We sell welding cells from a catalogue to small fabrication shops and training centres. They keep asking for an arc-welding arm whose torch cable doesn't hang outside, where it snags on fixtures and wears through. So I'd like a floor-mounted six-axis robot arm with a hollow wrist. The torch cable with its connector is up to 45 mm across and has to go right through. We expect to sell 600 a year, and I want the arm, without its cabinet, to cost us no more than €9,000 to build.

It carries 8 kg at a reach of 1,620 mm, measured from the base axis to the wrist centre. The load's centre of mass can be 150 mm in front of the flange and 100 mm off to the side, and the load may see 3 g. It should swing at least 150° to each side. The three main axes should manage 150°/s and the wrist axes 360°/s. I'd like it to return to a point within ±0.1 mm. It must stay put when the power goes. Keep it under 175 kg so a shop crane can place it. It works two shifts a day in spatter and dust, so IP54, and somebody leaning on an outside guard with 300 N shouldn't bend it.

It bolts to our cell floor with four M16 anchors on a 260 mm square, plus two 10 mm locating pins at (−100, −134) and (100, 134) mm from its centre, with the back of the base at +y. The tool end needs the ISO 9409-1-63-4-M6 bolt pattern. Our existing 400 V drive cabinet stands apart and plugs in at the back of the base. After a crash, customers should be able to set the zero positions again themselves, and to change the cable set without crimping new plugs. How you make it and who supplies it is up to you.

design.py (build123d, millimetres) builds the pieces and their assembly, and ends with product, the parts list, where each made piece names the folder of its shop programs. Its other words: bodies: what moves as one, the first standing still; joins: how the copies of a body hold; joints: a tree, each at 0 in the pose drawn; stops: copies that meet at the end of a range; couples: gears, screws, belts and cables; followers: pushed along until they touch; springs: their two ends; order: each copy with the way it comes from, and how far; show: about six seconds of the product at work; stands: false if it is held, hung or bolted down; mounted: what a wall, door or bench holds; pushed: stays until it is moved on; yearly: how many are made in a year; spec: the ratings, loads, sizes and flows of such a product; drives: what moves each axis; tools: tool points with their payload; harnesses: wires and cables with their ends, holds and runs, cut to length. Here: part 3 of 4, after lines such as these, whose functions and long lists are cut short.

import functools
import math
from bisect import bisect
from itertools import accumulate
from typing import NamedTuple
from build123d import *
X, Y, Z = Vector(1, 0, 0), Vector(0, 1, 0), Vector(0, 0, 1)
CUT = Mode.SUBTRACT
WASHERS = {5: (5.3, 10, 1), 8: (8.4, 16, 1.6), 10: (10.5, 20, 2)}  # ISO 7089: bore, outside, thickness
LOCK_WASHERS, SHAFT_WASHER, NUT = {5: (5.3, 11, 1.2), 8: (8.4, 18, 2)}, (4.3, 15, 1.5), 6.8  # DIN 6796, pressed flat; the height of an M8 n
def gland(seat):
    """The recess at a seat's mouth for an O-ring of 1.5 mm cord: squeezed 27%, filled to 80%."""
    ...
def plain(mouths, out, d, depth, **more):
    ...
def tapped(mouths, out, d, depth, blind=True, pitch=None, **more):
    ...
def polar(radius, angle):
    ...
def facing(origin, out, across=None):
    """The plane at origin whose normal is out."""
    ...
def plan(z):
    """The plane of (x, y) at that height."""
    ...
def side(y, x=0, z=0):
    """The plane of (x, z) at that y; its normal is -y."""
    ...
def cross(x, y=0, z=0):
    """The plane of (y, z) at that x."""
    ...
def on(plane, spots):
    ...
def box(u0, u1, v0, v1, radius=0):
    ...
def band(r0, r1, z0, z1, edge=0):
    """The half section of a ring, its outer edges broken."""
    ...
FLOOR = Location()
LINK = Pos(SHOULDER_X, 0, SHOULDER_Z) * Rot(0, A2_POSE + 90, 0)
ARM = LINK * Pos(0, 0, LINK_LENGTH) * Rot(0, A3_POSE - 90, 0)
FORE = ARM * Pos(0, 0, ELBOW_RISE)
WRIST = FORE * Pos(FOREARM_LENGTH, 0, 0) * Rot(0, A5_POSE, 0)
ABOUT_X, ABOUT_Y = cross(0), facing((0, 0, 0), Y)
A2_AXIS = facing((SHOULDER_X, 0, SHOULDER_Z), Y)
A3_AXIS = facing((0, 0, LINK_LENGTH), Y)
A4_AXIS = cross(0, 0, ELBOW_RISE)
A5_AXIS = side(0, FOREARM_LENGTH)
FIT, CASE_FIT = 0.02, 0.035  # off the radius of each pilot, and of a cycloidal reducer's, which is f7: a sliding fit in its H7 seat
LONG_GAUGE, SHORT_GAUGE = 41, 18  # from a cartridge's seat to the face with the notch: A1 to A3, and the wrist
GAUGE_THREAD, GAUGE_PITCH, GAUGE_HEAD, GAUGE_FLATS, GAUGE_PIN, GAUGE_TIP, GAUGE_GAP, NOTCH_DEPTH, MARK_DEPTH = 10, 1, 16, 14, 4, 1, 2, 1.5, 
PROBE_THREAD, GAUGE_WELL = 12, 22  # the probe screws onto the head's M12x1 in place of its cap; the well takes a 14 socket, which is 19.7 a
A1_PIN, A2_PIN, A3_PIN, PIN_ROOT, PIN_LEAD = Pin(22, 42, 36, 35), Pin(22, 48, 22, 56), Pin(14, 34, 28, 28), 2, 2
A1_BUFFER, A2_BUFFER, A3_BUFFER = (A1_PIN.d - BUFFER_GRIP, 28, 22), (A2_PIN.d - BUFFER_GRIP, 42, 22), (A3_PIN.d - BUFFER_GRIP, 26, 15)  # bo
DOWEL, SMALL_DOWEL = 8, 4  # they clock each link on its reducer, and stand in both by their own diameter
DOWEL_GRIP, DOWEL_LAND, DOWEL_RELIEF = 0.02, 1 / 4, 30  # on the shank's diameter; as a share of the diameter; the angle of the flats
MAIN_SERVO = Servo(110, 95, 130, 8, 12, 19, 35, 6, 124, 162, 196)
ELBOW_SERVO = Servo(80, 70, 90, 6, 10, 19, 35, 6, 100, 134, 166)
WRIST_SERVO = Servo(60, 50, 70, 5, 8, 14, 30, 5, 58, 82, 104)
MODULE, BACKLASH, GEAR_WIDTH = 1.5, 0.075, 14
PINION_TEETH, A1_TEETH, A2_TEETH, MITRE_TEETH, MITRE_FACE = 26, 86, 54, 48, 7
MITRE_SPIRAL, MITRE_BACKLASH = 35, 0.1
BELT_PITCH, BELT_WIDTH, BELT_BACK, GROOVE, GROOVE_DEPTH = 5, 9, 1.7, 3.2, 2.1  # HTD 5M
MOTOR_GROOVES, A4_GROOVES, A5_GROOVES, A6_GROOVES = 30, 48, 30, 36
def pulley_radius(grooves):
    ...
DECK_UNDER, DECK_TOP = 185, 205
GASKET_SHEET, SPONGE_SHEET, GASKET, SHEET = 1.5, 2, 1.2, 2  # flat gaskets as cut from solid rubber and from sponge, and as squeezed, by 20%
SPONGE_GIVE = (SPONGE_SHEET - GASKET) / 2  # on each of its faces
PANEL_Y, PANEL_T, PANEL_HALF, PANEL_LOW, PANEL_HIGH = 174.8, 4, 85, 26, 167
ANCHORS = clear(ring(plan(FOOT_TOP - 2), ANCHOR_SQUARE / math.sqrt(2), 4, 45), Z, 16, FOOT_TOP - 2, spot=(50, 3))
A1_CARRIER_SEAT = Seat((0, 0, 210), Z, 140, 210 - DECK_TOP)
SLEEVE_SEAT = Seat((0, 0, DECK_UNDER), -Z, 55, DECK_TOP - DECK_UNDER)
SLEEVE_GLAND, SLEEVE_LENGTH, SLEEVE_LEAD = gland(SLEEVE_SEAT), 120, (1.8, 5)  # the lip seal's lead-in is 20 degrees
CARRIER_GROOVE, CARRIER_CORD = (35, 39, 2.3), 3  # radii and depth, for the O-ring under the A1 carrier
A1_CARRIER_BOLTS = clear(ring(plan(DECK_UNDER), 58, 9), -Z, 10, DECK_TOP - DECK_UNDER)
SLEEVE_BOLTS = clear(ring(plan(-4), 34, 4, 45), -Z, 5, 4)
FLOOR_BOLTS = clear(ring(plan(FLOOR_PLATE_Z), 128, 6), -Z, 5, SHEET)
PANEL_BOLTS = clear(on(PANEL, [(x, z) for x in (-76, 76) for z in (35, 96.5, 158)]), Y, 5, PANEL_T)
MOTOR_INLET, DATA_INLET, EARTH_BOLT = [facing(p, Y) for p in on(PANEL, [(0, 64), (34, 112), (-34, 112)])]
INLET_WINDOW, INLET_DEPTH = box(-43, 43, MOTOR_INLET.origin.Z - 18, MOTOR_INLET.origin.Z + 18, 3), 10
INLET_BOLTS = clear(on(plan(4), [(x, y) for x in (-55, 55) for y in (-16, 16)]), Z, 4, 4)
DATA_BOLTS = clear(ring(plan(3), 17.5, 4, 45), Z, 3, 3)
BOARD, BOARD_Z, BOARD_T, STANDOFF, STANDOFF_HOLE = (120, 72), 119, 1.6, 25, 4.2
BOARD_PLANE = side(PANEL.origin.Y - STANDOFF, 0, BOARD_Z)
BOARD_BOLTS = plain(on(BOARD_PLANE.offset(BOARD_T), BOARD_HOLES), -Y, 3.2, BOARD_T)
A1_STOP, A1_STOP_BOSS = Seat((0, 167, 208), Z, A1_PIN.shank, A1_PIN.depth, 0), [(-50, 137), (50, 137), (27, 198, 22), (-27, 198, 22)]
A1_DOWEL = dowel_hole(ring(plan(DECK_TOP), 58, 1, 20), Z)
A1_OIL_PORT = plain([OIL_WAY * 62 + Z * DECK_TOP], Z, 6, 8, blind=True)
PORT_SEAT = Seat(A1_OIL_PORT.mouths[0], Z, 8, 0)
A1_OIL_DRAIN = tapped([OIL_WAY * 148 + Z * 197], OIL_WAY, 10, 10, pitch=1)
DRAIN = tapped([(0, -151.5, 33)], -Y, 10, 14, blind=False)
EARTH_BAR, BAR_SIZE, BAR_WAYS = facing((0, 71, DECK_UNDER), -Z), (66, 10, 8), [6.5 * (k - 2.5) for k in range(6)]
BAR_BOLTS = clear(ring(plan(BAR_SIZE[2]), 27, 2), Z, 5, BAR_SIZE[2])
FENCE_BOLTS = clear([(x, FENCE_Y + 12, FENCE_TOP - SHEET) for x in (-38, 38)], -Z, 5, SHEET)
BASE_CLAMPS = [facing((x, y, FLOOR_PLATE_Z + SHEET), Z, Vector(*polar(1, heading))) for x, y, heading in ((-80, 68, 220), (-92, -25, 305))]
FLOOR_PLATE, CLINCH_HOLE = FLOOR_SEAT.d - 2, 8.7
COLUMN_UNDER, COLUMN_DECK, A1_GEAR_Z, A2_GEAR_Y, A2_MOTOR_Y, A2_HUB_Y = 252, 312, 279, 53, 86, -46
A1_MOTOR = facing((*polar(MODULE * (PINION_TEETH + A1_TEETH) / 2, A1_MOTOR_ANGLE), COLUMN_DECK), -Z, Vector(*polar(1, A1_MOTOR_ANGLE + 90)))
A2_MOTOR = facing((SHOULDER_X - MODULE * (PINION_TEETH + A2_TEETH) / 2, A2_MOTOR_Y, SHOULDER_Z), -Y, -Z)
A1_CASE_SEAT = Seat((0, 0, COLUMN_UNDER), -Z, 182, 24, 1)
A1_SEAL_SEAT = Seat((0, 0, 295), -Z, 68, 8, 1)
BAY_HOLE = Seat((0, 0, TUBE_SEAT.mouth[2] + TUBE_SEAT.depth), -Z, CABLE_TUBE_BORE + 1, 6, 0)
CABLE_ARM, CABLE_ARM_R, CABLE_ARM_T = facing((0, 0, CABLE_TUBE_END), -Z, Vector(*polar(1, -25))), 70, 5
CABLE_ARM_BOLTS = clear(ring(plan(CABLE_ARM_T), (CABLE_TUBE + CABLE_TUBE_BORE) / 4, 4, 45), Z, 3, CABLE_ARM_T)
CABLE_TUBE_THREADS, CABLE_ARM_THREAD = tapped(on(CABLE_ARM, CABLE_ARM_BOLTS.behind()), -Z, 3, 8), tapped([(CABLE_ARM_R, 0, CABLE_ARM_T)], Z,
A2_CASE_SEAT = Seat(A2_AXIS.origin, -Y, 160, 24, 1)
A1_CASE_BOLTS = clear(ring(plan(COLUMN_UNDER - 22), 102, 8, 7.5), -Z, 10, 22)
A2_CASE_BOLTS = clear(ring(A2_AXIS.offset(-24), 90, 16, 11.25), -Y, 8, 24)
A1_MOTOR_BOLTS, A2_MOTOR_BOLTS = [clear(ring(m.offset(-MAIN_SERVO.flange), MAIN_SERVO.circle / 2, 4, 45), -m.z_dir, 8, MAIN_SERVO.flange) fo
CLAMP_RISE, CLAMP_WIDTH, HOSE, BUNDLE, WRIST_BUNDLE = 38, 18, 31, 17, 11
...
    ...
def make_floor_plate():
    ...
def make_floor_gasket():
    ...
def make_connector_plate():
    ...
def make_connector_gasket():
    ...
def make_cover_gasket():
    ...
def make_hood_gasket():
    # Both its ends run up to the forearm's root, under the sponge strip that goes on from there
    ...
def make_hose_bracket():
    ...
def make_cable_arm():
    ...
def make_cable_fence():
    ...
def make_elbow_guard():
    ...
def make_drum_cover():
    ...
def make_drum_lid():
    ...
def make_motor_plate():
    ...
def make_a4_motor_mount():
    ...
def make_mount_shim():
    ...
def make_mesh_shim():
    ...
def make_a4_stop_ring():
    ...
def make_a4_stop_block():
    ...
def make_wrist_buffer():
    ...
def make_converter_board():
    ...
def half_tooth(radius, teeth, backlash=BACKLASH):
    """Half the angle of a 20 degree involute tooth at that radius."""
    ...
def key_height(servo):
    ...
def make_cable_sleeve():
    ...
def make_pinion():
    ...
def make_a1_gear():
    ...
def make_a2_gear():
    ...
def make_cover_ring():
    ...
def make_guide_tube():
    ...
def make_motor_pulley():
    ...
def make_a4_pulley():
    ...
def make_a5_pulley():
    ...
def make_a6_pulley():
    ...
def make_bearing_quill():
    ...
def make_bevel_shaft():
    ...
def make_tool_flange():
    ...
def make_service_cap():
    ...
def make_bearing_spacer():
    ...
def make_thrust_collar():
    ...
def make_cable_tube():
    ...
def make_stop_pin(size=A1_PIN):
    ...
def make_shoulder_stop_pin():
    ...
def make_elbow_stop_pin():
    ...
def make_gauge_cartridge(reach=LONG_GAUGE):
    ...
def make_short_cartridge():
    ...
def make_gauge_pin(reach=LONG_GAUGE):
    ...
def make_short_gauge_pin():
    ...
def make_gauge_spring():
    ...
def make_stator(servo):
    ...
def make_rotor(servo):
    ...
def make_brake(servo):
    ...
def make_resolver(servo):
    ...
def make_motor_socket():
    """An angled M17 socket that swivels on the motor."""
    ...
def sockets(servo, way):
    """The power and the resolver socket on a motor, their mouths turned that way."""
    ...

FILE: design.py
# ================================================================ Bought: reducers, as half sections of case, output and input
def pilot(d, z0, z1):
    """A case's pilot with its groove for an O-ring of 3 mm cord."""
    r = d / 2 - CASE_FIT
    return [(r, z0), (r, z0 + 8), (r - 2.3, z0 + 8), (r - 2.3, z0 + 12), (r, z0 + 12), (r, z1 - 1), (r - 1, z1)]


def race(r, z0, z1, height=4):
    return [(r, z0), (r + height, z0), (r + height, z1), (r, z1)]


# They are rated like catalogue units of their sizes, but their flanges, ratios and screw circles are fitted to this arm
# No catalogue unit passes the 50 passage: A4 and A6 are built to order from flat size 32 gear sets (81 pitch diameter), with the cam of the 59 x 80 wave bearing bored out
REDUCERS = {
    "A1": (Plane.XY, [(60, 213), (91, 213), (91, 230), (111, 230), (111, COLUMN_UNDER), *pilot(A1_CASE_SEAT.d, COLUMN_UNDER, 272), (72, 272), (72, 268), (46.1, 268), (46.1, 266), (60, 266)],
           [(28, DECK_TOP), (70 - FIT, DECK_TOP), *race(70 - FIT, 226, 254, 9), (70 - FIT, 265.5), (28, 265.5)],
           [(28, 236), (40, 236), (40, 246), (36, 246), (36, 266), (46, 266), (46, A1_GEAR_Z), (31 - FIT, A1_GEAR_Z), (31 - FIT, 284), (28, 284)]),
    "A2": (ABOUT_Y, [(60, -40), (82, -40), (82, -24), (98, -24), (98, 0), *pilot(A2_CASE_SEAT.d, 0, 22), (60, 22)],
           [(0, A2_CARRIER_Y), (70 - FIT, A2_CARRIER_Y), *race(70 - FIT, -26, 4), (70 - FIT, 24), (0, 24)],
           [(0, -10), (20, -10), (20, 5), (16, 5), (16, 40), (25, 40), (25, A2_GEAR_Y), (10 - FIT, A2_GEAR_Y), (10 - FIT, 58), (0, 58)]),
    "A3": (ABOUT_Y, [(45, -48), (62, -48), (62, -36), (74.5, -36), (74.5, A3_CASE_Y), *pilot(A3_CASE_SEAT.d, A3_CASE_Y, 6), (56, 6), (56, 9), (16.1, 9), (16.1, 7.5), (45, 7.5)],
           [(0, A3_CARRIER_Y), (52 - FIT, A3_CARRIER_Y), *race(52 - FIT, -36, -14), (52 - FIT, 7), (12, 7), (12, -20), (0, -20)],
           [(0, -30), (19, -30), (19, -20), (16, -20), (16, 20), (9.5, 20), (9.5, -10), (0, -10)]),
    "A4": (ABOUT_X, [(30, 203), (53, 203), (53, 227), (65, 227), (65, ROOT_FLOOR), (50 - FIT, ROOT_FLOOR), (50 - FIT, 241), (30, 241)],
           [(27.5, A4_OUTPUT_X), (46 - FIT, A4_OUTPUT_X), *race(46 - FIT, 208, 218, 3), (46 - FIT, 224), (27.5, 224)],
           [(27.5, 212), (35.5, 212), *race(35.5, 227, 237, 4.5), (35.5, A4_PULLEY_X), (29 - FIT, A4_PULLEY_X), (29 - FIT, 254), (27.5, 254)]),
    "A5": (side(0), [(19, 56), (48.5 - FIT, 56), (48.5 - FIT, -WEB_Y), (55.5, -WEB_Y), (55.5, 74), (19, 74)],
           [(17, -WRIST_FACE_Y), (46.3, -WRIST_FACE_Y), *race(46.3, 62, 65, 1), (46.3, 67), (12.5, 67), (12.5, 58.5), (17, 58.5)],
           [(12.5, 61), (21, 61), *race(21, 68, 72), (21, -A5_PULLEY_Y), (14 - FIT, -A5_PULLEY_Y), (14 - FIT, 81), (12.5, 81)]),
    "A6": (ABOUT_X, [(30, A6_CASE_X), (36, A6_CASE_X), (36, 41.5), (GEAR_ROOM / 2 - FIT, 41.5), (GEAR_ROOM / 2 - FIT, A6_CASE_X), (47.5 - FIT, A6_CASE_X),
                     *cord_groove(47.5 - FIT, CASE_RING_X), (47.5 - FIT, 66), (30, 66)],
           [(28, 56), (38, 56), *race(38, 57, 63, 3), (38, A6_OUTPUT_X), *[(r, x) for x, r in cord_groove(A6_OUTPUT_X, (FACE_RING + CORD) / 2)[::-1]], (28.4, A6_OUTPUT_X), (28, 67)],
           [(27, 37), (29.025, 37), (29.025, 43), (32, 43), *race(32, 46, 54, 8), (32, 55.95), (27, 55.95)]),
}


def opposite(holes, origin=(0, 0, 0)):
    """A dowel's hole in the reducer."""
    return holes._replace(mouths=[p - origin for p in holes.mouths], out=-holes.out, depth=holes.d)


REDUCER_HOLES = {
    "A1": ([A1_CASE_BOLTS], [tapped(A1_CARRIER_BOLTS.behind(), -Z, 10, 18), opposite(A1_DOWEL), plain(A1_OIL_PORT.mouths, -Z, A1_OIL_PORT.d, 61)],
           [tapped(on(A1_GEAR, A1_GEAR_BOLTS.behind()), Z, 5, 9.5)]),
    "A2": ([A2_CASE_BOLTS._replace(mouths=[p - A2_AXIS.origin for p in A2_CASE_BOLTS.mouths])], [tapped(A2_CARRIER_BOLTS.behind(), -Y, 10, 20), opposite(A2_DOWEL)],
           [tapped(on(ABOUT_Y.offset(A2_GEAR_Y), A2_GEAR_BOLTS.behind()), Y, 5, 9.5)]),
    "A3": ([A3_CASE_BOLTS], [tapped([p - A3_AXIS.origin for p in A3_CARRIER_BOLTS.behind()], -Y, 8, 18), opposite(A3_DOWEL, A3_AXIS.origin)], []),
    "A4": ([A4_CASE_BOLTS, A4_CASE_DOWELS], [tapped([p - A4_AXIS.origin for p in A4_OUTPUT_BOLTS.behind()], -X, 5, 10), opposite(A4_DOWEL, A4_AXIS.origin)],
           [tapped(on(A4_WHEEL, A4_PULLEY_BOLTS.behind()), X, 3, 6)]),
    "A5": ([A5_CASE_BOLTS._replace(mouths=[p - A5_AXIS.origin for p in A5_CASE_BOLTS.mouths])], [tapped(A5_OUTPUT_BOLTS.behind(), Y, 3, 7)],
           [tapped([p - A5_AXIS.origin for p in on(A5_WHEEL, A5_PULLEY_BOLTS.behind())], -Y, 3, 6)]),
    "A6": ([tapped(A6_CASE_BOLTS.behind(), -X, 3, 7)], [tapped(on(FLANGE, FLANGE_BOLTS.behind()), X, 4, 7)], []),
}
CASE, OUTPUT, INPUT = range(3)


def make_reducer(axis, part):
    plane, *sections = REDUCERS[axis]
    with BuildPart() as unit:
        turn(sections[part], plane)
        for inner in sections[part + 1:]:
            turn([(max(r, 0), z) for r, z, _ in inset(inner, -0.05)], plane, CUT)
        drill(*REDUCER_HOLES[axis][part])
        if (axis, part) == ("A3", INPUT):
            pad(box(0, key_height(ELBOW_SERVO) + 0.3, -ELBOW_SERVO.key / 2, ELBOW_SERVO.key / 2), A3_MOTOR, ELBOW_SERVO.reach, CUT)
    return unit.part


def mitre_teeth(hand):
    """A spiral mitre gear about z, its apex at the origin; a tooth's heel stands on +x."""
    pitch, slant = MODULE * MITRE_TEETH / 2, math.sqrt(0.5)
    toe = 1 - MITRE_FACE * slant / pitch
    cone = lambda height, scale=1: ((pitch + height * slant) * scale, (pitch - height * slant) * scale)
    tip, root = MODULE, -1.25 * MODULE
    turn([(0, cone(root - 1, toe)[1]), cone(root - 1, toe), cone(tip, toe), cone(tip), cone(root - 2), (0, cone(root - 2)[1])])
    flank = [(h, math.radians(half_tooth(pitch / slant + h, MITRE_TEETH / slant, MITRE_BACKLASH)) / slant) for h in (root, -0.6 * MODULE, 0, 0.5 * MODULE, tip + 0.1)]
    rim = [(h, a) for h, a in flank] + [(h, math.tau / MITRE_TEETH - a) for h, a in flank[::-1]]
    heel = [Vector(cone(h)[0], cone(h)[0] * (a - math.pi / MITRE_TEETH), cone(h)[1]) for h, a in rim]
    twist = lambda scale: hand * math.degrees(math.tan(math.radians(MITRE_SPIRAL)) * math.log(scale) / slant)
    scales = [toe - 0.02 + (1.04 - toe) * k / 3 for k in range(4)]
    gap = Solid.make_loft([Wire.make_polygon([(p * scale).rotate(Axis.Z, twist(scale)) for p in heel]) for scale in scales])
    add([place * gap for place in PolarLocations(0, MITRE_TEETH, 180 / MITRE_TEETH).local_locations], mode=CUT)


def make_mitre_gear():
    with BuildPart() as gear:
        mitre_teeth(1)
        turn([(0, 36), (31, 36), (31, 40), (11, 40), (11, 47), (8, 47), (8, GEAR_HUB[1]), (0, GEAR_HUB[1])])
        rod(SHAFT_D, 0, 60, mode=CUT)
        rod(2 * TRENCH_R + 2, 0, A5_ROOM_FLOOR + 1, mode=CUT)
        rod(SHAFT_WASHER[1] + 1, 0, GEAR_HUB[0], mode=CUT)
        pad(HUB_KEYWAY, Plane.XY, 60, CUT)
    return gear.part


def make_mitre_ring():
    with BuildPart() as gear:
        mitre_teeth(-1)
        rod(65, 36, 43)
        turn([(0, 0), (27, 0), (27, 36.5), (29, 36.5), (29, 50), (0, 50)], mode=CUT)
    return gear.part


def make_belt(grooves, span):
    # From the motor's pulley at the origin to one at span along x. Only its back is drawn, without the teeth that lie in the grooves
    with BuildPart() as belt:
        for grow, mode in ((BELT_BACK, Mode.ADD), (0, CUT)):
            a, b = pulley_radius(MOTOR_GROOVES) + grow, pulley_radius(grooves) + grow
            c = (a - b) / span
            s = math.sqrt(1 - c * c)
            with BuildSketch():
                with BuildLine():
                    ThreePointArc((a * c, a * s), (-a, 0), (a * c, -a * s))
                    Line((a * c, -a * s), (span + b * c, -b * s))
                    ThreePointArc((span + b * c, -b * s), (span + b, 0), (span + b * c, b * s))
                    Line((span + b * c, b * s), (a * c, a * s))
                make_face()
            extrude(amount=BELT_WIDTH, dir=Z, mode=mode)
    return belt.part


# ================================================================ Bought: fittings and fasteners
def make_ring(inner, outer, height):
    with BuildPart() as part:
        turn(band(inner / 2, outer / 2, 0, height, min(0.3, height / 4)))
    return part.part


def make_lip_seal(shaft, seat, width):
    r, big = shaft / 2, seat / 2
    with BuildPart() as seal:
        turn([(r + 1, 0), (big, 0), (big, width), (big - 1.5, width), (big - 1.5, 2), (r + 2.5, 2), (r + 2, width - 1), (r, width - 2)])
    return seal.part


def make_o_ring(seat):
    with BuildPart() as seal:
        Torus(seat.d / 2 - 1, 1.5)
    return seal.part


def make_pilot_ring(seat):
    with BuildPart() as seal:
        Torus((seat.d + 1.5) / 2, 0.75)
    return seal.part


def make_cord_ring(inner, cord):
    with BuildPart() as seal:
        Torus((inner + cord) / 2, cord / 2)
    return seal.part


def make_hood_seal():
    # The sponge strip on the motor cover's rear wall, where that spans the forearm's root. It is squeezed by a quarter
    lower, upper, crown = HOOD[0]
    with BuildPart() as strip:
        frustum(inset(lower, -2), inset(upper, -2), side(HOOD_Y), HOOD_Y - crown)
        hood_room(*HOOD[0], CUT)
        round_root(HOOD_GAP, Mode.INTERSECT)
        round_root(HOOD_GAP - FOAM, CUT)
    return strip.part


def make_grommet():
    wall = ROOT_FRONT - ROOT_FLOOR
    with BuildPart() as grommet:
        with BuildSketch(plan(0.5)):
            SlotOverall(SLOT_LENGTH + 1, SLOT_WIDTH + 1)
        extrude(amount=wall - 0.5)
        chamfer(grommet.faces().sort_by(Axis.Z)[0].edges(), 1)
        turn([(0, 0), (8, 0), (WRIST_BUNDLE / 2, 5), (WRIST_BUNDLE / 2, wall - 4), (8, wall), (0, wall)], mode=CUT)
    return grommet.part


def make_clamp(grips):
    """A hinged ring on a foot; its screw is reached through the ring."""
    with BuildPart() as clamp:
        turn([(0, 0), (13, 0), (13, 7), (8.5, 12), (8.5, CLAMP_RISE - 8), (0, CLAMP_RISE - 8)])
        turn(band(0, grips / 2 + 5, -CLAMP_WIDTH / 2, CLAMP_WIDTH / 2, 1), cross(0, 0, CLAMP_RISE))
        rod(grips, -15, 15, cross(0, 0, CLAMP_RISE), CUT)
        drill(CLAMP_BOLT)
    return clamp.part


def make_bay_grommet():
    r, wall = BAY_HOLE.d / 2, BAY_HOLE.depth
    with BuildPart() as grommet:
        turn([(BUNDLE / 2, 0), (r - 0.5, 0), (r + 1, 1), (r + 1, wall), (r + 5, wall), (r + 5, wall + 2), (BUNDLE / 2, wall + 2)])
    return grommet.part


def make_link_clamp():
    with BuildPart() as clamp:
        pad(box(-LINK_CLAMP_HALF, LINK_CLAMP_HALF, 0, LINK_CLAMP_RISE), side(CLAMP_WIDTH / 2), CLAMP_WIDTH)
        fillet(clamp.edges().filter_by(Axis.Y).group_by(Axis.Z)[0], 8)
        rod(HOSE, -15, 15, side(0, 0, LINK_CLAMP_RISE), CUT)
        drill(LINK_CLAMP_THREADS, LINK_CAP_THREADS)
    return clamp.part


def make_link_clamp_cap():
    with BuildPart() as cap:
        pad(box(-LINK_CLAMP_HALF, LINK_CLAMP_HALF, LINK_CLAMP_RISE, LINK_CLAMP_RISE + LINK_CAP), side(CLAMP_WIDTH / 2), CLAMP_WIDTH)
        fillet(cap.edges().filter_by(Axis.Y).group_by(Axis.Z)[-1], 10)
        rod(HOSE, -15, 15, side(0, 0, LINK_CLAMP_RISE), CUT)
        drill(LINK_CAP_BOLTS)
    return cap.part


def make_hose_fitting():
    r = HOSE / 2
    with BuildPart() as fitting:
        pad([(26, 0, 20), (0, 39, 7), (-26, 0, 20), (0, -39, 7)], Plane.XY, FITTING_FLANGE)
        rod(HOSE, 0, FITTING_FLANGE, mode=CUT)
        with BuildSketch(FITTING_FOOT):
            Circle(r + 3)
            Circle(r, mode=CUT)
        revolve(axis=Axis(FITTING_FOOT.from_local_coords((FITTING_BEND, 0)), FITTING_FOOT.y_dir), revolution_arc=FITTING_ANGLE)
        turn(band(r, r + 4.5, 0, CLAMP_WIDTH), FITTING_SOCKET)
        drill(FITTING_BOLTS)
    return fitting.part


def hexagon(flats, z0, z1, mode=Mode.ADD):
    pad([polar(flats / math.sqrt(3), a) for a in range(0, 360, 60)], plan(z0), z1 - z0, mode)


def make_tie_post(length=POST):
    with BuildPart() as post:
        hexagon(8, 0, length)
        rod(5, -7, 0)
    return post.part


def make_motor_inlet():
    with BuildPart() as inlet:
        pad(box(-62, 62, -22, 22, 5), Plane.XY, 4)
        pad(box(-47, 47, -21, 21, 5), Plane.XY, 26)
        pad(box(-42, 42, -17, 17, 3), Plane.XY, -INLET_DEPTH)
        pad(box(-42, 42, -17, 17, 3), plan(12), 14, CUT)
        drill(INLET_BOLTS)
    return inlet.part


def make_data_inlet():
    with BuildPart() as inlet:
        pad(box(-17, 17, -17, 17, 4), Plane.XY, 3)
        rod(23, 0, 20)
        rod(19.6, -INLET_DEPTH, 0)
        rod(18, 8, 20, mode=CUT)
        drill(DATA_BOLTS)
    return inlet.part


def make_oil_plug():
    with BuildPart() as plug:
        turn([(0, -8), (5, -8), (5, 0), (7, 0), (7, 3), (0, 3)])
        hexagon(5, -2, 3, CUT)
    return plug.part


def make_drain_plug():
    with BuildPart() as plug:
        turn(band(0, 5, -8, 0, 0.4))
        hexagon(5, -4, 0, CUT)
    return plug.part


def make_dowel(d, length):
    with BuildPart() as dowel:
        turn(band(0, d / 2, 0, length, d / 10))
    return dowel.part


def make_diamond_pin(d):
    """The head stands on z = 0, its lands toward +y and -y."""
    shank, head, lead, land = (d + DOWEL_GRIP) / 2, d / 2 - FIT, d / 10, d * DOWEL_LAND / 2
    waist = land + lean(math.sqrt(head ** 2 - land ** 2), DOWEL_RELIEF)
    tip = lean(waist, 90 - DOWEL_RELIEF)
    with BuildPart() as pin:
        turn([(0, 0), (head, 0), (head, d - lead), (head - lead, d), (0, d)])
        pad([(waist, 0), (0, tip), (-waist, 0), (0, -tip)], Plane.XY, d, Mode.INTERSECT)
        turn([(0, -d), (shank - lead, -d), (shank, lead - d), (shank, -lead), (shank - lead, 0), (0, 0)])
    return pin.part


def make_earth_bar():
    length, width, height = BAR_SIZE
    with BuildPart() as bar:
        pad(box(-length / 2, length / 2, -width / 2, width / 2), Plane.XY, height)
        for x in BAR_WAYS:
            rod(5.5, 0, 3, facing((x, 0, height), Z))
        pad(box(-length / 2, length / 2, -0.4, 0.4), plan(height + 2), 1, CUT)
        drill(BAR_BOLTS, plain([(x, -width / 2, height / 2) for x in BAR_WAYS], -Y, 4, width))
    return bar.part


def make_gauge_cap():
    top = GAUGE_TOP + 3.5
    with BuildPart() as cap:
        turn(band(0, GAUGE_FLATS / 2, GAUGE_HEXAGON, top, C))
        rod(PROBE_THREAD, GAUGE_HEXAGON, GAUGE_TOP + 1.5, mode=CUT)
        pad(box(-GAUGE_FLATS, GAUGE_FLATS, -0.6, 0.6), plan(top), -1, CUT)
    return cap.part


def make_shaft_key(length):
    with BuildPart() as key:
        with BuildSketch(cross(KEY_SEAT)):
            SlotOverall(length, KEY, rotation=90)
        extrude(amount=KEY)
    return key.part


def make_gauge_clip():
    with BuildPart() as clip:
        turn(band(CLIP_GROOVE / 2, CLIP_D / 2, 0, CLIP_T))
        pad(box(0, CLIP_D, -CLIP_MOUTH / 2, CLIP_MOUTH / 2), Plane.XY, CLIP_T, CUT)
    return clip.part


def make_clinch_nut():
    with BuildPart() as nut:
        turn([(3, -0.9), (CLINCH_HOLE / 2, -0.9), (CLINCH_HOLE / 2, 0), (5.5, 0), (5.5, 4), (3, 4)])
    return nut.part


def make_anchor_bolt():
    with BuildPart() as bolt:
        hexagon(24, 0, 10)
        turn([(0, 0), (14, 0), (14, 8.5), (11.5, 10), (0, 10)], mode=Mode.INTERSECT)
        rod(16, -3 - ANCHORS.depth, 0)
    return bolt.part


def make_nut():
    with BuildPart() as nut:
        hexagon(13, 0, NUT)
        rod(8, 0, NUT, mode=CUT)
    return nut.part


CAP_HEADS = {3: (5.5, 2.5), 4: (7, 3), 5: (8.5, 4), 6: (10, 5), 8: (13, 6), 10: (16, 8)}  # head, key


@functools.cache
def make_screw(standard, d, length):
    r, (head, key) = d / 2, CAP_HEADS[d]
    shank = [(0, -length), (r - 0.4, -length), (r, 0.4 - length), (r, 0)]
    with BuildPart() as screw:
        if standard == "ISO4762":
            turn(shank + [(head / 2, 0), (head / 2, 0.9 * d), (head / 2 - 0.1 * d, d), (0, d)])
            hexagon(key, 0.45 * d, d, CUT)
        elif standard == "ISO7380":
            turn(shank + [(0.95 * d, 0), (0.95 * d, 0.15 * d), (0.6 * d, 0.55 * d, 0.4 * d), (0, 0.55 * d)])
            hexagon(r + 0.5, 0.2 * d, d, CUT)
        elif standard == "ISO10642":
            turn(shank[:-1] + [(r, r - 1.12 * d), (1.12 * d, 0), (0, 0)])
            hexagon(r + 0.5, -0.4 * d, 0, CUT)
        else:
            turn(shank + [(0, 0)])
            hexagon(r, -r, 0, CUT)
    return screw.part


# ================================================================ Places
def heads(frame, *patterns):
    return [frame * facing(p, h.out).location for h in patterns for p in h.mouths]


def radial(frame, holes, seat):
    """Places at holes in a seat's floor, their x pointing away from its axis."""
    middle = Vector(seat.mouth) - seat.out * seat.depth
    return [frame * facing(p, holes.out, p - middle).location for p in holes.mouths]


def raised(places, by):
    return [place * Pos(0, 0, by) for place in places]


def copies(piece, places):
    return [place * piece for place in places]


def grub(frame, holes, radius):
    """A set screw's place, its top face at that radius."""
    return frame * facing((-radius, 0, holes.mouths[0].Z), -X).location


def in_gland(frame, recess):
    return frame * facing(recess.mouth, recess.out).offset(-recess.depth / 2).location


def belt_run(pulley, wheel):
    """A belt's place and span, from a motor's pulley to the axis through wheel."""
    face = Plane(pulley).offset(0.5)
    way = face.from_local_coords(tuple(face.to_local_coords(wheel))[:2]) - face.origin
    return Plane(face.origin, way, face.z_dir).location, way.length


MAIN_MOTORS = [A1_MOTOR.location, A2_MOTOR.location]
ELBOW_MOTOR = ARM * A3_MOTOR.location
WRIST_MOTORS = [FORE * m.location for m in (A4_MOTOR, A5_MOTOR, A6_MOTOR)]
MAIN_SOCKETS = [motor * s for motor, way in zip(MAIN_MOTORS, (Z, -Y)) for s in sockets(MAIN_SERVO, way)]
ELBOW_SOCKETS = [ELBOW_MOTOR * s for s in sockets(ELBOW_SERVO, -Y)]

MOTOR_PULLEYS = [motor * facing((0, 0, z), way).location for motor, z, way in zip(WRIST_MOTORS, (30, 11, 36), (-Z, Z, -Z))]
BELTS = {axis: belt_run(pulley, WRIST.position) for axis, pulley in zip(("A4", "A5", "A6"), MOTOR_PULLEYS)}
BEVEL = WRIST * side(0).location
A6_WHEEL = WRIST * side(A6_PULLEY_Y).location
BUNDLE_CLAMPS = [BASE_CLAMPS[0].location, Pos(BUNDLE_CLAMP_FOOT.mouths[0]) * Rot(0, 0, 180), CABLE_ARM.location * Pos(CABLE_ARM_THREAD.mouths[0]) * Rot(0, 0, -70), BASE_CLAMPS[1].location]
HOSE_CLAMPS = [Pos(foot.mouths[0]) * Rot(0, 0, heading) for foot, heading in zip(HOSE_CLAMP_FEET, (322, 310))]
STOP_PINS = [frame * facing(s.mouth, s.out).location for frame, s in ((FLOOR, A1_STOP), (FLOOR, A2_STOP), (LINK, A3_STOP))]
WRIST_BUFFERS = [FORE * A5_LUG.location * facing((A5_LUG_END - 6, s * A5_LUG_HALF, 5), Y * s).location for s in (-1, 1)]
GAUGES = heads(FLOOR, A1_GAUGE, A2_GAUGE) + heads(ARM, A3_GAUGE) + heads(FORE * A4_BLOCK.location, A4_GAUGE) + heads(FORE, A5_GAUGE)
GAUGE_CLIPS = [place * Pos(0, 0, z) for k, place in enumerate(GAUGES) for z in gauge_clips(LONG_GAUGE if k < 3 else SHORT_GAUGE)]
OIL_PLUGS = heads(FLOOR, A1_FILLER, A2_FILLERS) + heads(ARM, A3_FILLERS)
DOWELS = radial(FLOOR, A1_DOWEL, A1_CARRIER_SEAT) + radial(LINK, A2_DOWEL, A2_CARRIER_SEAT) + radial(LINK, A3_DOWEL, A3_CARRIER_SEAT)
EARTH_STUDS = heads(FLOOR, COLUMN_EARTH) + heads(LINK, LINK_EARTH) + heads(FORE, FORE_EARTH) + heads(ARM, ARM_EARTH)
BAR_STUDS = heads(EARTH_BAR.location, BAR_BOLTS)
SHAFT_ENDS = [A6_WHEEL * Pos(0, 0, PULLEY_HUB_END), BEVEL * facing((0, 0, GEAR_HUB[0]), -Z).location]
# The earth bolt is screwed through the plate and locked by the first nut; the site's lead goes between the washers under the second
EARTH_INSIDE, EARTH_OUTSIDE = facing(EARTH_BOLT.origin - Y * PANEL_T, -Y).location, EARTH_BOLT.offset(NUT + WASHERS[8][2]).location
OUTPUT_WASHERS = {"A2": heads(LINK, A2_CARRIER_BOLTS), "A3": heads(LINK, A3_CARRIER_BOLTS), "A4": heads(ARM, A4_OUTPUT_BOLTS)}
PLATE_WASHERS = heads(FORE, SIDE_PLATE_BOLTS)  # they bridge the motor plates' slots


class Screws(NamedTuple):
    d: int
    length: int
    body: object  # one body, or one for each screw
    places: list
    standard: str = "ISO4762"


SCREWS = {
    "Floor plate screw": Screws(5, 12, "base", heads(FLOOR, FLOOR_BOLTS), "ISO7380"),
    "Board screw": Screws(3, 8, "base", heads(FLOOR, BOARD_BOLTS)),
    "Connector plate screw": Screws(5, 12, "base", heads(FLOOR, PANEL_BOLTS)),
    "Motor inlet screw": Screws(4, 8, "base", heads(MOTOR_INLET.location, INLET_BOLTS)),
    "Data inlet screw": Screws(3, 6, "base", heads(DATA_INLET.location, DATA_BOLTS)),
    "Earth bolt": Screws(8, 30, "base", raised([EARTH_INSIDE], LOCK_WASHERS[8][2])),
    "Earth screw": Screws(5, 10, ["column", "link arm", "forearm", "arm"], raised(EARTH_STUDS, LOCK_WASHERS[5][2])),
    "Earth bar screw": Screws(5, 20, "base", raised(BAR_STUDS, LOCK_WASHERS[5][2])),
    "Cable arm screw": Screws(3, 12, "column", heads(CABLE_ARM.location, CABLE_ARM_BOLTS)),
    "Fence screw": Screws(5, 10, "base", heads(FLOOR, FENCE_BOLTS)),
    "Drain screw": Screws(10, 10, "base", heads(FLOOR, DRAIN), "ISO4026"),
    "Filler screw": Screws(6, 10, "wrist", heads(WRIST, *WRIST_FILLERS)),
    "Sleeve screw": Screws(5, 12, "base", heads(Pos(0, 0, DECK_UNDER), SLEEVE_BOLTS)),
    "A1 output screw": Screws(10, 35, "base", heads(FLOOR, A1_CARRIER_BOLTS)),
    "A1 case screw": Screws(10, 35, "column", heads(FLOOR, A1_CASE_BOLTS)),
    "A1 gear screw": Screws(5, 16, "A1 input", heads(A1_GEAR.location, A1_GEAR_BOLTS)),
    "A1 motor screw": Screws(8, 25, "column", heads(FLOOR, A1_MOTOR_BOLTS)),
    "A2 case screw": Screws(8, 40, "column", heads(FLOOR, A2_CASE_BOLTS)),
    "A2 gear screw": Screws(5, 16, "A2 input", heads(A2_GEAR.location, A2_GEAR_BOLTS)),
    "A2 motor screw": Screws(8, 25, "column", heads(FLOOR, A2_MOTOR_BOLTS)),
    "A2 output screw": Screws(10, 35, "link arm", raised(OUTPUT_WASHERS["A2"], WASHERS[10][2])),
    "Clamp screw": Screws(6, 16, ["base", "column", "column", "base", "column", "column"], [p for clamp in BUNDLE_CLAMPS + HOSE_CLAMPS for p in heads(clamp, CLAMP_BOLT)]),
    "Link clamp screw": Screws(5, 16, "link arm", heads(LINK, *LINK_CLAMP_BOLTS), "ISO10642"),
    "Clamp cap screw": Screws(5, 20, "link arm", [p for seat in LINK_CLAMPS for p in heads(LINK * seat.location, LINK_CAP_BOLTS)]),
    "A3 output screw": Screws(8, 30, "link arm", raised(OUTPUT_WASHERS["A3"], WASHERS[8][2])),
    "A3 case screw": Screws(6, 30, "arm", heads(ARM, A3_CASE_BOLTS)),
    "A3 motor screw": Screws(6, 20, "arm", heads(ARM, A3_MOTOR_BOLTS)),
    "Bracket screw": Screws(6, 16, "arm", heads(ARM, BRACKET_BOLTS)),
    "Fitting screw": Screws(5, 10, "arm", heads(ARM * HOSE_FITTING.location, FITTING_BOLTS)),
    "Guard screw": Screws(6, 12, "arm", heads(ARM, GUARD_BOLTS), "ISO7380"),
    "Drum screw": Screws(4, 8, "arm", heads(FORE, *DRUM_BOLTS, *RING_BOLTS), "ISO7380"),
    "A4 output screw": Screws(5, 20, "arm", raised(OUTPUT_WASHERS["A4"], WASHERS[5][2])),
    "A4 case screw": Screws(5, 20, "forearm", heads(FORE, A4_CASE_BOLTS)[2:]),
    "Block screw": Screws(5, 30, "forearm", heads(FORE * A4_BLOCK.location, BLOCK_BOLTS)),
    "A4 pulley screw": Screws(3, 16, "A4 input", heads(FORE * A4_WHEEL.location, A4_PULLEY_BOLTS)),
    "A4 motor screw": Screws(5, 16, "forearm", heads(WRIST_MOTORS[0], A4_MOTOR_BOLTS)),
    "Mount screw": Screws(4, 20, "forearm", heads(WRIST_MOTORS[0], MOUNT_BOLTS)),
    "A5 motor screw": Screws(5, 12, "forearm", heads(WRIST_MOTORS[1], WRIST_MOTOR_BOLTS)),
    "A6 motor screw": Screws(5, 12, "forearm", heads(WRIST_MOTORS[2], WRIST_MOTOR_BOLTS)),
    "Plate screw": Screws(5, 16, "forearm", raised(PLATE_WASHERS, WASHERS[5][2])),
    "A5 case screw": Screws(3, 12, "forearm", heads(FORE, A5_CASE_BOLTS)),
    "A5 pulley screw": Screws(3, 16, "A5 input", heads(FORE * A5_WHEEL.location, A5_PULLEY_BOLTS)),
    "Belt cover screw": Screws(4, 20, "forearm", heads(FORE, COVER_BOLTS)),
    "Motor cover screw": Screws(4, 25, "forearm", heads(FORE, HOOD_BOLTS)),
    "Cap screw": Screws(3, 8, "forearm", heads(FORE * SERVICE.location, SERVICE_BOLTS), "ISO7380"),
    "A5 output screw": Screws(3, 30, "wrist", heads(WRIST, A5_OUTPUT_BOLTS)),
    "A6 case screw": Screws(3, 20, "wrist", heads(WRIST, A6_CASE_BOLTS)),
    "Flange screw": Screws(4, 12, "flange", heads(WRIST * FLANGE.location, FLANGE_BOLTS)),
    "Tube set screw": Screws(5, 12, "arm", [p * Pos(0, 0, -0.8) for p in heads(ARM, GUIDE_GRUB)], "ISO4026"),
    "Pinion set screw": Screws(5, 6, ["A1 rotor", "A2 rotor"], [grub(m, PINION_GRUB, MAIN_SERVO.shaft / 2 + 6) for m in MAIN_MOTORS], "ISO4026"),
    "Pulley set screw": Screws(4, 6, ["A4 rotor", "A5 rotor", "A6 rotor"], [grub(p, MOTOR_PULLEY_GRUB, WRIST_SERVO.shaft / 2 + 6) for p in MOTOR_PULLEYS], "ISO4026"),
    "Shaft screw": Screws(4, 10, "A6 shaft", raised(SHAFT_ENDS, SHAFT_WASHER[2]), "ISO7380"),
}


def screws(name):
    s = SCREWS[name]
    return copies(make_screw(s.standard, s.d, s.length), s.places)


if __name__ == "__main__":
    assembly = Compound(children=[
        FLOOR * make_base(),  # Base-1
        FLOOR * make_floor_plate(),  # Floor plate-1
        FLOOR * make_connector_plate(),  # Connector plate-1
        FLOOR * Pos(0, SPONGE_GIVE, 0) * make_connector_gasket(),  # Connector gasket-1
        MOTOR_INLET.location * make_motor_inlet(),  # Motor inlet-1
        DATA_INLET.location * make_data_inlet(),  # Data inlet-1
        *copies(make_nut(), [EARTH_BOLT.location, *raised([EARTH_OUTSIDE], LOCK_WASHERS[8][2])]),  # Earth nut
        EARTH_BOLT.offset(NUT).location * make_ring(*WASHERS[8]),  # Earth washer-1
        *copies(make_ring(*LOCK_WASHERS[8]), [EARTH_INSIDE, EARTH_OUTSIDE]),  # Bolt lock washer
        *copies(make_ring(*LOCK_WASHERS[5]), EARTH_STUDS + BAR_STUDS),  # Screw lock washer
        EARTH_BAR.location * make_earth_bar(),  # Earth bar-1
        BOARD_PLANE.location * make_converter_board(),  # Converter board-1
        *copies(make_ring(3, STANDOFF_HOLE, STANDOFF), [facing(p, -Y).location for p in BOARD_BOLTS.behind(STANDOFF)]),  # Standoff
        *copies(make_clinch_nut(), [facing(clamp.origin - Z * SHEET, -Z).location for clamp in BASE_CLAMPS]),  # Clinch nut
        *copies(make_ring(17, 30, 3), heads(FLOOR, ANCHORS)),  # Anchor washer
        *copies(make_anchor_bolt(), [p * Pos(0, 0, 3) for p in heads(FLOOR, ANCHORS)]),  # Anchor bolt
        Pos(0, 0, DECK_UNDER) * make_cable_sleeve(),  # Cable sleeve-1
        FLOOR * make_reducer("A1", CASE),  # A1 reducer case-1
        FLOOR * make_reducer("A1", OUTPUT),  # A1 reducer output-1
        FLOOR * make_reducer("A1", INPUT),  # A1 reducer input-1
        FLOOR * make_column(),  # Column-1
        FLOOR * make_cable_tube(),  # Cable tube-1
        CABLE_ARM.location * make_cable_arm(),  # Cable arm-1
        FLOOR * make_cable_fence(),  # Cable fence-1
        Pos(0, 0, COLUMN_UNDER + 10) * make_o_ring(A1_CASE_SEAT),  # A1 O-ring-1
        facing(A1_SEAL_SEAT.mouth, -Z).offset(-A1_SEAL_SEAT.depth).location * make_lip_seal(SLEEVE_SEAT.d, A1_SEAL_SEAT.d, A1_SEAL_SEAT.depth),  # Sleeve seal-1
        A1_GEAR.location * make_a1_gear(),  # A1 gear-1
        *copies(make_stator(MAIN_SERVO), MAIN_MOTORS),  # Main motor
        *copies(make_rotor(MAIN_SERVO), MAIN_MOTORS),  # Main rotor
        *copies(make_brake(MAIN_SERVO), MAIN_MOTORS),  # Main brake
        *copies(make_resolver(MAIN_SERVO), MAIN_MOTORS),  # Main resolver
        *copies(make_motor_socket(), MAIN_SOCKETS),  # Main socket
        *copies(make_pinion(), MAIN_MOTORS),  # Pinion
        Pos(A2_AXIS.origin) * make_reducer("A2", CASE),  # A2 reducer case-1
        LINK * make_reducer("A2", OUTPUT),  # A2 reducer output-1
        Pos(A2_AXIS.origin) * make_reducer("A2", INPUT),  # A2 reducer input-1
        A2_AXIS.offset(10).location * make_o_ring(A2_CASE_SEAT),  # A2 O-ring-1
        A2_GEAR.location * make_a2_gear(),  # A2 gear-1
        *copies(make_clamp(BUNDLE), BUNDLE_CLAMPS),  # Bundle clamp
        *copies(make_clamp(HOSE), HOSE_CLAMPS),  # Hose clamp
        LINK * make_link_arm(),  # Link arm-1
        *copies(make_link_clamp(), [LINK * seat.location for seat in LINK_CLAMPS]),  # Link clamp
        *copies(make_link_clamp_cap(), [LINK * seat.location for seat in LINK_CLAMPS]),  # Link clamp cap
        ARM * make_reducer("A3", CASE),  # A3 reducer case-1
        LINK * Pos(A3_AXIS.origin) * make_reducer("A3", OUTPUT),  # A3 reducer output-1
        ARM * make_reducer("A3", INPUT),  # A3 reducer input-1
        ARM * ABOUT_Y.offset(A3_CASE_Y + 10).location * make_o_ring(A3_CASE_SEAT),  # A3 O-ring-1
        ARM * make_arm_housing(),  # Arm housing-1
        *copies(make_stator(ELBOW_SERVO), [ELBOW_MOTOR]),  # Elbow motor
        *copies(make_rotor(ELBOW_SERVO), [ELBOW_MOTOR]),  # Elbow rotor
        *copies(make_brake(ELBOW_SERVO), [ELBOW_MOTOR]),  # Elbow brake
        *copies(make_resolver(ELBOW_SERVO), [ELBOW_MOTOR]),  # Elbow resolver
        *copies(make_motor_socket(), ELBOW_SOCKETS),  # Elbow socket
        ARM * make_hose_bracket(),  # Hose bracket-1
        ARM * HOSE_FITTING.location * make_hose_fitting(),  # Hose fitting-1
        ARM * make_elbow_guard(),  # Elbow guard-1
        FORE * make_drum_cover(),  # Drum cover-1
        FORE * make_drum_lid(),  # Drum lid-1
        FORE * cross(DRUM_END - RING_WIDTH).location * make_cover_ring(),  # Cover ring-1
        FORE * cross(GUIDE_X).location * make_guide_tube(),  # Guide tube-1
        *copies(make_tie_post(), heads(FLOOR, COLUMN_POST) + heads(FORE, MOVING_POST, HOOD_POST)),  # Tie post
        *copies(make_tie_post(SHORT_POST), heads(ARM, ENTRY_POST, FIXED_POST)),  # Short tie post
        FORE * make_reducer("A4", CASE),  # A4 reducer case-1
        FORE * make_reducer("A4", OUTPUT),  # A4 reducer output-1
        FORE * make_reducer("A4", INPUT),  # A4 reducer input-1
        FORE * make_forearm(),  # Forearm-1
        FORE * make_belt_cover(),  # Belt cover-1
        FORE * Pos(0, SPONGE_GIVE, 0) * make_cover_gasket(),  # Cover gasket-1
        FORE * make_motor_cover(),  # Motor cover-1
        FORE * make_hood_gasket(),  # Hood gasket-1
        FORE * SERVICE.location * make_service_cap(),  # Service cap-1
        *copies(make_stator(WRIST_SERVO), WRIST_MOTORS),  # Wrist motor
        *copies(make_rotor(WRIST_SERVO), WRIST_MOTORS),  # Wrist rotor
        *copies(make_brake(WRIST_SERVO), WRIST_MOTORS),  # Wrist brake
        *copies(make_resolver(WRIST_SERVO), WRIST_MOTORS),  # Wrist resolver
        WRIST_MOTORS[0] * make_a4_motor_mount(),  # A4 motor mount-1
        *copies(make_motor_plate(), WRIST_MOTORS[1:]),  # Motor plate
        *copies(make_motor_pulley(), MOTOR_PULLEYS),  # Motor pulley
        FORE * A4_WHEEL.location * make_a4_pulley(),  # A4 pulley-1
        FORE * A5_WHEEL.location * make_a5_pulley(),  # A5 pulley-1
        A6_WHEEL * make_a6_pulley(),  # A6 pulley-1
        BELTS["A4"][0] * make_belt(A4_GROOVES, BELTS["A4"][1]),  # A4 belt-1
        BELTS["A5"][0] * make_belt(A5_GROOVES, BELTS["A5"][1]),  # A5 belt-1
        BELTS["A6"][0] * make_belt(A6_GROOVES, BELTS["A6"][1]),  # A6 belt-1
        FORE * Pos(A5_AXIS.origin) * make_reducer("A5", CASE),  # A5 reducer case-1
        WRIST * make_reducer("A5", OUTPUT),  # A5 reducer output-1
        FORE * Pos(A5_AXIS.origin) * make_reducer("A5", INPUT),  # A5 reducer input-1
        WRIST * make_wrist_body(),  # Wrist body-1
        BEVEL * make_bearing_quill(),  # Bearing quill-1
        *copies(make_ring(12.8, BEARING_D, BEARING_W), [BEVEL * Pos(0, 0, z) for z in BEARINGS_AT]),  # Bearing outer ring
        *copies(make_ring(SHAFT_D, 12.7, BEARING_W), [BEVEL * Pos(0, 0, z) for z in BEARINGS_AT]),  # Bearing inner ring
        BEVEL * make_bevel_shaft(),  # Bevel shaft-1
        BEVEL * make_bearing_spacer(),  # Bearing spacer-1
        BEVEL * Pos(0, 0, GEAR_KEY[0]) * make_shaft_key(GEAR_KEY[1]),  # Gear key-1
        BEVEL * Pos(0, 0, PULLEY_KEY[0]) * make_shaft_key(PULLEY_KEY[1]),  # Shaft key-1
        BEVEL * make_thrust_collar(),  # Thrust collar-1
        BEVEL * facing((0, 0, SEAL_FLOOR), -Z).location * make_lip_seal(*BEVEL_SEAL),  # Bevel seal-1
        *copies(make_ring(*SHAFT_WASHER), SHAFT_ENDS),  # Shaft washer
        BEVEL * make_mesh_shim(),  # Mesh shim-1
        BEVEL * Pos(0, 0, sum(QUILL_GROOVE[1:]) / 2) * make_cord_ring(QUILL_RING, CORD),  # Quill O-ring-1
        BEVEL * make_mitre_gear(),  # Mitre gear-1
        WRIST * ABOUT_X.location * Rot(0, 0, 180 / MITRE_TEETH) * make_mitre_ring(),  # Mitre ring-1
        WRIST * make_reducer("A6", CASE),  # A6 reducer case-1
        WRIST * make_reducer("A6", OUTPUT),  # A6 reducer output-1
        WRIST * make_reducer("A6", INPUT),  # A6 reducer input-1
        WRIST * facing((WRIST_FRONT - C, 0, 0), -X).location * make_lip_seal(FLANGE_D, A6_CASE_SEAT.d, 7),  # Flange seal-1
        WRIST * FLANGE.location * make_tool_flange(),  # Tool flange-1
        in_gland(WRIST, gland(A6_ROOM)) * make_pilot_ring(A6_ROOM),  # A6 O-ring-1
        WRIST * cross(CASE_RING_X).location * make_cord_ring(CASE_RING, CORD),  # Case O-ring-1
        WRIST * FLANGE.offset(-CORD_DEPTH / 2).location * make_cord_ring(FACE_RING, CORD),  # Face O-ring-1
        WRIST * FLANGE.offset(SPIGOT_RING_Z).location * make_cord_ring(SPIGOT_RING, CORD),  # Spigot O-ring-1
        FLOOR * Pos(0, 0, -SPONGE_GIVE) * make_floor_gasket(),  # Floor gasket-1
        in_gland(FLOOR, SLEEVE_GLAND) * make_pilot_ring(SLEEVE_SEAT),  # Sleeve O-ring-1
        Pos(0, 0, DECK_TOP - CARRIER_GROOVE[2] / 2) * make_cord_ring(2 * CARRIER_GROOVE[0] + 1, CARRIER_CORD),  # Carrier O-ring-1
        in_gland(FLOOR, gland(PORT_SEAT)) * make_pilot_ring(PORT_SEAT),  # Port O-ring-1
        *copies(make_drain_plug(), heads(FLOOR, A1_OIL_DRAIN)),  # Drain plug
        Pos(BAY_HOLE.mouth) * make_bay_grommet(),  # Bay grommet-1
        *copies(make_pilot_ring(MAIN_PILOTS[0]), [in_gland(FLOOR, gland(seat)) for seat in MAIN_PILOTS]),  # Main O-ring
        in_gland(ARM, gland(ELBOW_PILOT)) * make_pilot_ring(ELBOW_PILOT),  # Elbow O-ring-1
        in_gland(FORE, gland(SERVICE_SEAT)) * make_pilot_ring(SERVICE_SEAT),  # Cap O-ring-1
        WRIST_MOTORS[0] * make_mount_shim(),  # Mount shim-1
        FORE * make_hood_seal(),  # Hood seal-1
        FORE * CABLE_SLOT.location * make_grommet(),  # Grommet-1
        FORE * cross(FELT_X).location * make_ring(GUIDE_TUBE, FELT_SEAT + 2, 6),  # Tube felt-1
        WRIST * cross(LINER_SEAL_X).location * make_lip_seal(LINER_TRACK, LINER_SEAL.d, LINER_SEAL_W),  # Liner seal-1
        STOP_PINS[0] * make_stop_pin(),  # Stop pin-1
        STOP_PINS[1] * make_shoulder_stop_pin(),  # Shoulder stop pin-1
        STOP_PINS[2] * make_elbow_stop_pin(),  # Elbow stop pin-1
        STOP_PINS[0] * Pos(0, 0, A1_PIN.height - A1_BUFFER[2]) * make_ring(*A1_BUFFER),  # Stop buffer-1
        STOP_PINS[1] * Pos(0, 0, A2_PIN.height - A2_BUFFER[2]) * make_ring(*A2_BUFFER),  # Shoulder buffer-1
        STOP_PINS[2] * Pos(0, 0, A3_PIN.height - A3_BUFFER[2]) * make_ring(*A3_BUFFER),  # Elbow buffer-1
        ARM * STOP_RING_PLANE.location * make_a4_stop_ring(),  # A4 stop ring-1
        FORE * A4_BLOCK.location * make_a4_stop_block(),  # A4 stop block-1
        *copies(make_wrist_buffer(), WRIST_BUFFERS),  # Wrist buffer
        *copies(make_gauge_cartridge(), GAUGES[:3]),  # Gauge cartridge
        *copies(make_short_cartridge(), GAUGES[3:]),  # Short cartridge
        *copies(make_gauge_pin(), GAUGES[:3]),  # Gauge pin
        *copies(make_short_gauge_pin(), GAUGES[3:]),  # Short gauge pin
        *copies(make_gauge_spring(), raised(GAUGES, SPRING_FOOT)),  # Gauge spring
        *copies(make_gauge_clip(), GAUGE_CLIPS),  # Gauge clip
        *copies(make_gauge_cap(), GAUGES),  # Gauge cap

        *copies(make_dowel(SMALL_DOWEL, BLOCK_DOWEL), raised(heads(FORE, A4_CASE_DOWELS), -(BLOCK_DOWEL + A4_CASE_DOWELS.depth) / 2)),  # Block dowel
        *copies(make_diamond_pin(DOWEL), DOWELS),  # Dowel
        *copies(make_diamond_pin(SMALL_DOWEL), radial(ARM, A4_DOWEL, A4_OUTPUT_SEAT)),  # Small dowel
        *copies(make_ring(*WASHERS[10]), OUTPUT_WASHERS["A2"]),  # A2 washer
        *copies(make_ring(*WASHERS[8]), OUTPUT_WASHERS["A3"]),  # A3 washer
        *copies(make_ring(*WASHERS[5]), OUTPUT_WASHERS["A4"]),  # A4 washer
        *copies(make_ring(*WASHERS[5]), PLATE_WASHERS),  # Plate washer
        *copies(make_oil_plug(), OIL_PLUGS),  # Oil plug
        *screws("Floor plate screw"),  # Floor plate screw
        *screws("Board screw"),  # Board screw
        *screws("Connector plate screw"),  # Connector plate screw
        *screws("Motor inlet screw"),  # Motor inlet screw
        *screws("Data inlet screw"),  # Data inlet screw
        *screws("Earth bolt"),  # Earth bolt
        *screws("Earth screw"),  # Earth screw
        *screws("Earth bar screw"),  # Earth bar screw
        *screws("Cable arm screw"),  # Cable arm screw
        *screws("Fence screw"),  # Fence screw
        *screws("Drain screw"),  # Drain screw
        *screws("Filler screw"),  # Filler screw
        *screws("Sleeve screw"),  # Sleeve screw
        *screws("A1 output screw"),  # A1 output screw
        *screws("A1 case screw"),  # A1 case screw
        *screws("A1 gear screw"),  # A1 gear screw
        *screws("A1 motor screw"),  # A1 motor screw
        *screws("A2 case screw"),  # A2 case screw
        *screws("A2 gear screw"),  # A2 gear screw
        *screws("A2 motor screw"),  # A2 motor screw
        *screws("A2 output screw"),  # A2 output screw
        *screws("Clamp screw"),  # Clamp screw
        *screws("Link clamp screw"),  # Link clamp screw
        *screws("Clamp cap screw"),  # Clamp cap screw
        *screws("Block screw"),  # Block screw
        *screws("A3 output screw"),  # A3 output screw
        *screws("A3 case screw"),  # A3 case screw
        *screws("A3 motor screw"),  # A3 motor screw
        *screws("Bracket screw"),  # Bracket screw
        *screws("Fitting screw"),  # Fitting screw
        *screws("Guard screw"),  # Guard screw
        *screws("Drum screw"),  # Drum screw
        *screws("A4 output screw"),  # A4 output screw
        *screws("A4 case screw"),  # A4 case screw
        *screws("A4 pulley screw"),  # A4 pulley screw
        *screws("A4 motor screw"),  # A4 motor screw
        *screws("Mount screw"),  # Mount screw
        *screws("A5 motor screw"),  # A5 motor screw
        *screws("A6 motor screw"),  # A6 motor screw
        *screws("Plate screw"),  # Plate screw
        *screws("A5 case screw"),  # A5 case screw
        *screws("A5 pulley screw"),  # A5 pulley screw
        *screws("Belt cover screw"),  # Belt cover screw
        *screws("Motor cover screw"),  # Motor cover screw
        *screws("Cap screw"),  # Cap screw
        *screws("A5 output screw"),  # A5 output screw
        *screws("A6 case screw"),  # A6 case screw
        *screws("Flange screw"),  # Flange screw
        *screws("Tube set screw"),  # Tube set screw
        *screws("Pinion set screw"),  # Pinion set screw
        *screws("Pulley set screw"),  # Pulley set screw
        *screws("Shaft screw"),  # Shaft screw
    ])

# ================================================================ The product
def washers(name):
    places = PLATE_WASHERS if name == "Plate" else OUTPUT_WASHERS[name]
    return [f"{name} washer-{k + 1}" for k in range(len(places))]


GAUGE_SETS = {  # the body that carries it, cartridge, pin, and the piece with the notch
    1: ("column", "Gauge cartridge-1", "Gauge pin-1", "Base-1"), 2: ("column", "Gauge cartridge-2", "Gauge pin-2", "Link arm-1"), 3: ("arm", "Gauge cartridge-3", "Gauge pin-3", "Link arm-1"),
    4: ("forearm", "Short cartridge-1", "Short gauge pin-1", "Arm housing-1"), 5: ("forearm", "Short cartridge-2", "Short gauge pin-2", "Wrist body-1"),
}
BODIES = {
    "base": ["Base-1", "Floor plate-1", "Connector plate-1", "Connector gasket-1", "Motor inlet-1", "Data inlet-1", "Earth nut-1", "Converter board-1", "Standoff-1",
        "Standoff-2", "Standoff-3", "Standoff-4", "Clinch nut-1", "Anchor washer-1", "Anchor washer-2", "Anchor washer-3", "Anchor washer-4", "Anchor bolt-1",
        "Anchor bolt-2", "Anchor bolt-3", "Anchor bolt-4", "Cable sleeve-1", "A1 reducer output-1", "Bundle clamp-1", "Floor gasket-1", "Sleeve O-ring-1",
        "Carrier O-ring-1", "Port O-ring-1", "Drain plug-1", "Stop pin-1", "Stop buffer-1", "Dowel-1", "Earth nut-2", "Earth washer-1", "Bolt lock washer-1",
        "Bolt lock washer-2", "Screw lock washer-5", "Screw lock washer-6", "Earth bar-1", "Bundle clamp-4", "Clinch nut-2", "Cable fence-1"],
    "column": ["A1 reducer case-1", "Column-1", "A1 O-ring-1", "Sleeve seal-1", "Main motor-1", "Main motor-2", "Main brake-1", "Main brake-2", "Main resolver-1",
        "Main resolver-2", "Main socket-1", "Main socket-2", "Main socket-3", "Main socket-4", "A2 reducer case-1", "A2 O-ring-1", "Bundle clamp-2", "Hose clamp-1",
        "Hose clamp-2", "Tie post-1", "Main O-ring-1", "Main O-ring-2", "Shoulder buffer-1", "Gauge cartridge-1", "Gauge cartridge-2", "Oil plug-1", "Oil plug-2",
        "Oil plug-3", "Shoulder stop pin-1", "Bay grommet-1", "Cable tube-1", "Cable arm-1", "Bundle clamp-3", "Screw lock washer-1"],
    "A1 input": ["A1 reducer input-1", "A1 gear-1"],
    "A1 rotor": ["Main rotor-1", "Pinion-1"],
    "A2 rotor": ["Main rotor-2", "Pinion-2"],
    "link arm": ["A2 reducer output-1", "Link arm-1", "Link clamp-1", "Link clamp-2", "A3 reducer output-1", "Link clamp cap-1", "Link clamp cap-2", "Elbow stop pin-1",
        "Elbow buffer-1", "Dowel-2", "Dowel-3", "Screw lock washer-2", *washers("A2"), *washers("A3")],
    "A2 input": ["A2 reducer input-1", "A2 gear-1"],
    "arm": ["A3 reducer case-1", "A3 O-ring-1", "Arm housing-1", "Elbow motor-1", "Elbow brake-1", "Elbow resolver-1", "Elbow socket-1", "Elbow socket-2",
        "Hose bracket-1", "Hose fitting-1", "Elbow guard-1", "Drum cover-1", "Drum lid-1", "Cover ring-1", "Guide tube-1", "Short tie post-1", "Short tie post-2",
        "A4 reducer output-1", "Elbow O-ring-1", "Gauge cartridge-3", "Oil plug-4", "Oil plug-5", "Small dowel-1", "Screw lock washer-4", *washers("A4")],
    "A4 stop": ["A4 stop ring-1"],
    "A3 rotor": ["A3 reducer input-1", "Elbow rotor-1"],
    "forearm": ["Tie post-2", "Tie post-3", "A4 reducer case-1", "Forearm-1", "Belt cover-1", "Cover gasket-1", "Motor cover-1", "Service cap-1", "Wrist motor-1",
        "Wrist motor-2", "Wrist motor-3", "Wrist brake-1", "Wrist brake-2", "Wrist brake-3", "Wrist resolver-1", "Wrist resolver-2", "Wrist resolver-3",
        "A4 motor mount-1", "Motor plate-1", "Motor plate-2", "A4 belt-1", "A5 belt-1", "A6 belt-1", "A5 reducer case-1", "Cap O-ring-1", "Mount shim-1", "Hood seal-1",
        "Grommet-1", "Tube felt-1", "Short cartridge-1", "Short cartridge-2", "A4 stop block-1", "Wrist buffer-1", "Wrist buffer-2", "Screw lock washer-3",
        "Hood gasket-1", "Block dowel-1", "Block dowel-2", *washers("Plate")],
    "A4 input": ["A4 reducer input-1", "A4 pulley-1"],
    "A4 rotor": ["Wrist rotor-1", "Motor pulley-1"],
    "A5 rotor": ["Wrist rotor-2", "Motor pulley-2"],
    "A6 rotor": ["Wrist rotor-3", "Motor pulley-3"],
    "A5 input": ["A5 pulley-1", "A5 reducer input-1"],
    "A6 shaft": ["A6 pulley-1", "Bearing inner ring-1", "Bearing inner ring-2", "Bevel shaft-1", "Mitre gear-1", "Bearing spacer-1", "Gear key-1", "Shaft key-1",
        "Shaft washer-1", "Shaft washer-2", "Thrust collar-1"],
    "wrist": ["A5 reducer output-1", "Wrist body-1", "Bearing quill-1", "Bearing outer ring-1", "Bearing outer ring-2", "A6 reducer case-1", "Flange seal-1",
        "Liner seal-1", "Mesh shim-1", "Quill O-ring-1", "Bevel seal-1", "A6 O-ring-1", "Case O-ring-1"],
    "A6 input": ["Mitre ring-1", "A6 reducer input-1"],
    "flange": ["A6 reducer output-1", "Tool flange-1", "Face O-ring-1", "Spigot O-ring-1"],
}
for k, (carrier, _, pin, _) in GAUGE_SETS.items():
    BODIES[carrier] += [f"Gauge spring-{k}", f"Gauge cap-{k}"]
    BODIES[f"A{k} gauge"] = [pin, f"Gauge clip-{2 * k - 1}", f"Gauge clip-{2 * k}"]
ORANGE, BLACK = "#f2701e paint", "black paint"
MADE = {  # material, finish
    "Base": ("ductile iron", BLACK), "Column": ("ductile iron", ORANGE),
    # These come from the foundry heat-treated to T6
    **{name: ("aluminium A356", ORANGE) for name in ("Link arm", "Arm housing", "Forearm", "Belt cover", "Motor cover", "Wrist body")},
    **{name: ("galvanised steel DX51D", "zinc steel") for name in ("Floor plate", "Cable fence")}, "Connector plate": ("mild steel S235", "zinc steel"), "Hose bracket": ("mild steel S235", BLACK),
    "Elbow guard": ("structural steel S355", "grey paint"), "Motor plate": ("mild steel S235", "zinc steel"), "Drum cover": ("aluminium 5052-H32", BLACK), "Drum lid": ("aluminium 5052-H32", BLACK),
    **{f"{name} gasket": ("foam", "black rubber") for name in ("Floor", "Connector", "Cover")},  # closed-cell NBR sponge, which thin covers squeeze far from their screws too
    "Hood gasket": ("rubber NBR", "black rubber"), "Cable arm": ("mild steel S235", "zinc steel"),
    "Converter board": ("FR4", "green plastic"), "Mount shim": ("stainless steel 304", "stainless steel"),
    **{name: ("case-hardening steel 16MnCr5", "steel") for name in ("Pinion", "A1 gear", "A2 gear")},
    **{name: ("aluminium 6061-T6", "aluminium") for name in ("Motor pulley", "A4 pulley", "A5 pulley", "A6 pulley", "Bearing quill", "A4 motor mount", "Cover ring", "Guide tube", "Cable tube")},
    "Cable sleeve": ("steel C45", "blackened steel"), "Bevel shaft": ("alloy steel 42CrMo4", "steel"), "Tool flange": ("alloy steel 42CrMo4", "blackened steel"),
    "Service cap": ("aluminium 6061-T6", ORANGE), "Mesh shim": ("stainless steel 304", "stainless steel"), "Gauge spring": ("stainless steel 304", "stainless steel"),
    **{name: ("stainless steel 303", "stainless steel") for name in ("Gauge cartridge", "Short cartridge", "Gauge pin", "Short gauge pin")},
    **{name: ("steel C45", "blackened steel") for name in ("Stop pin", "Shoulder stop pin", "Elbow stop pin", "Bearing spacer", "Thrust collar")},
    "A4 stop ring": ("structural steel S355", "zinc steel"), "A4 stop block": ("aluminium 6061-T6", "aluminium"), "Wrist buffer": ("rubber NBR", "black rubber"),
}
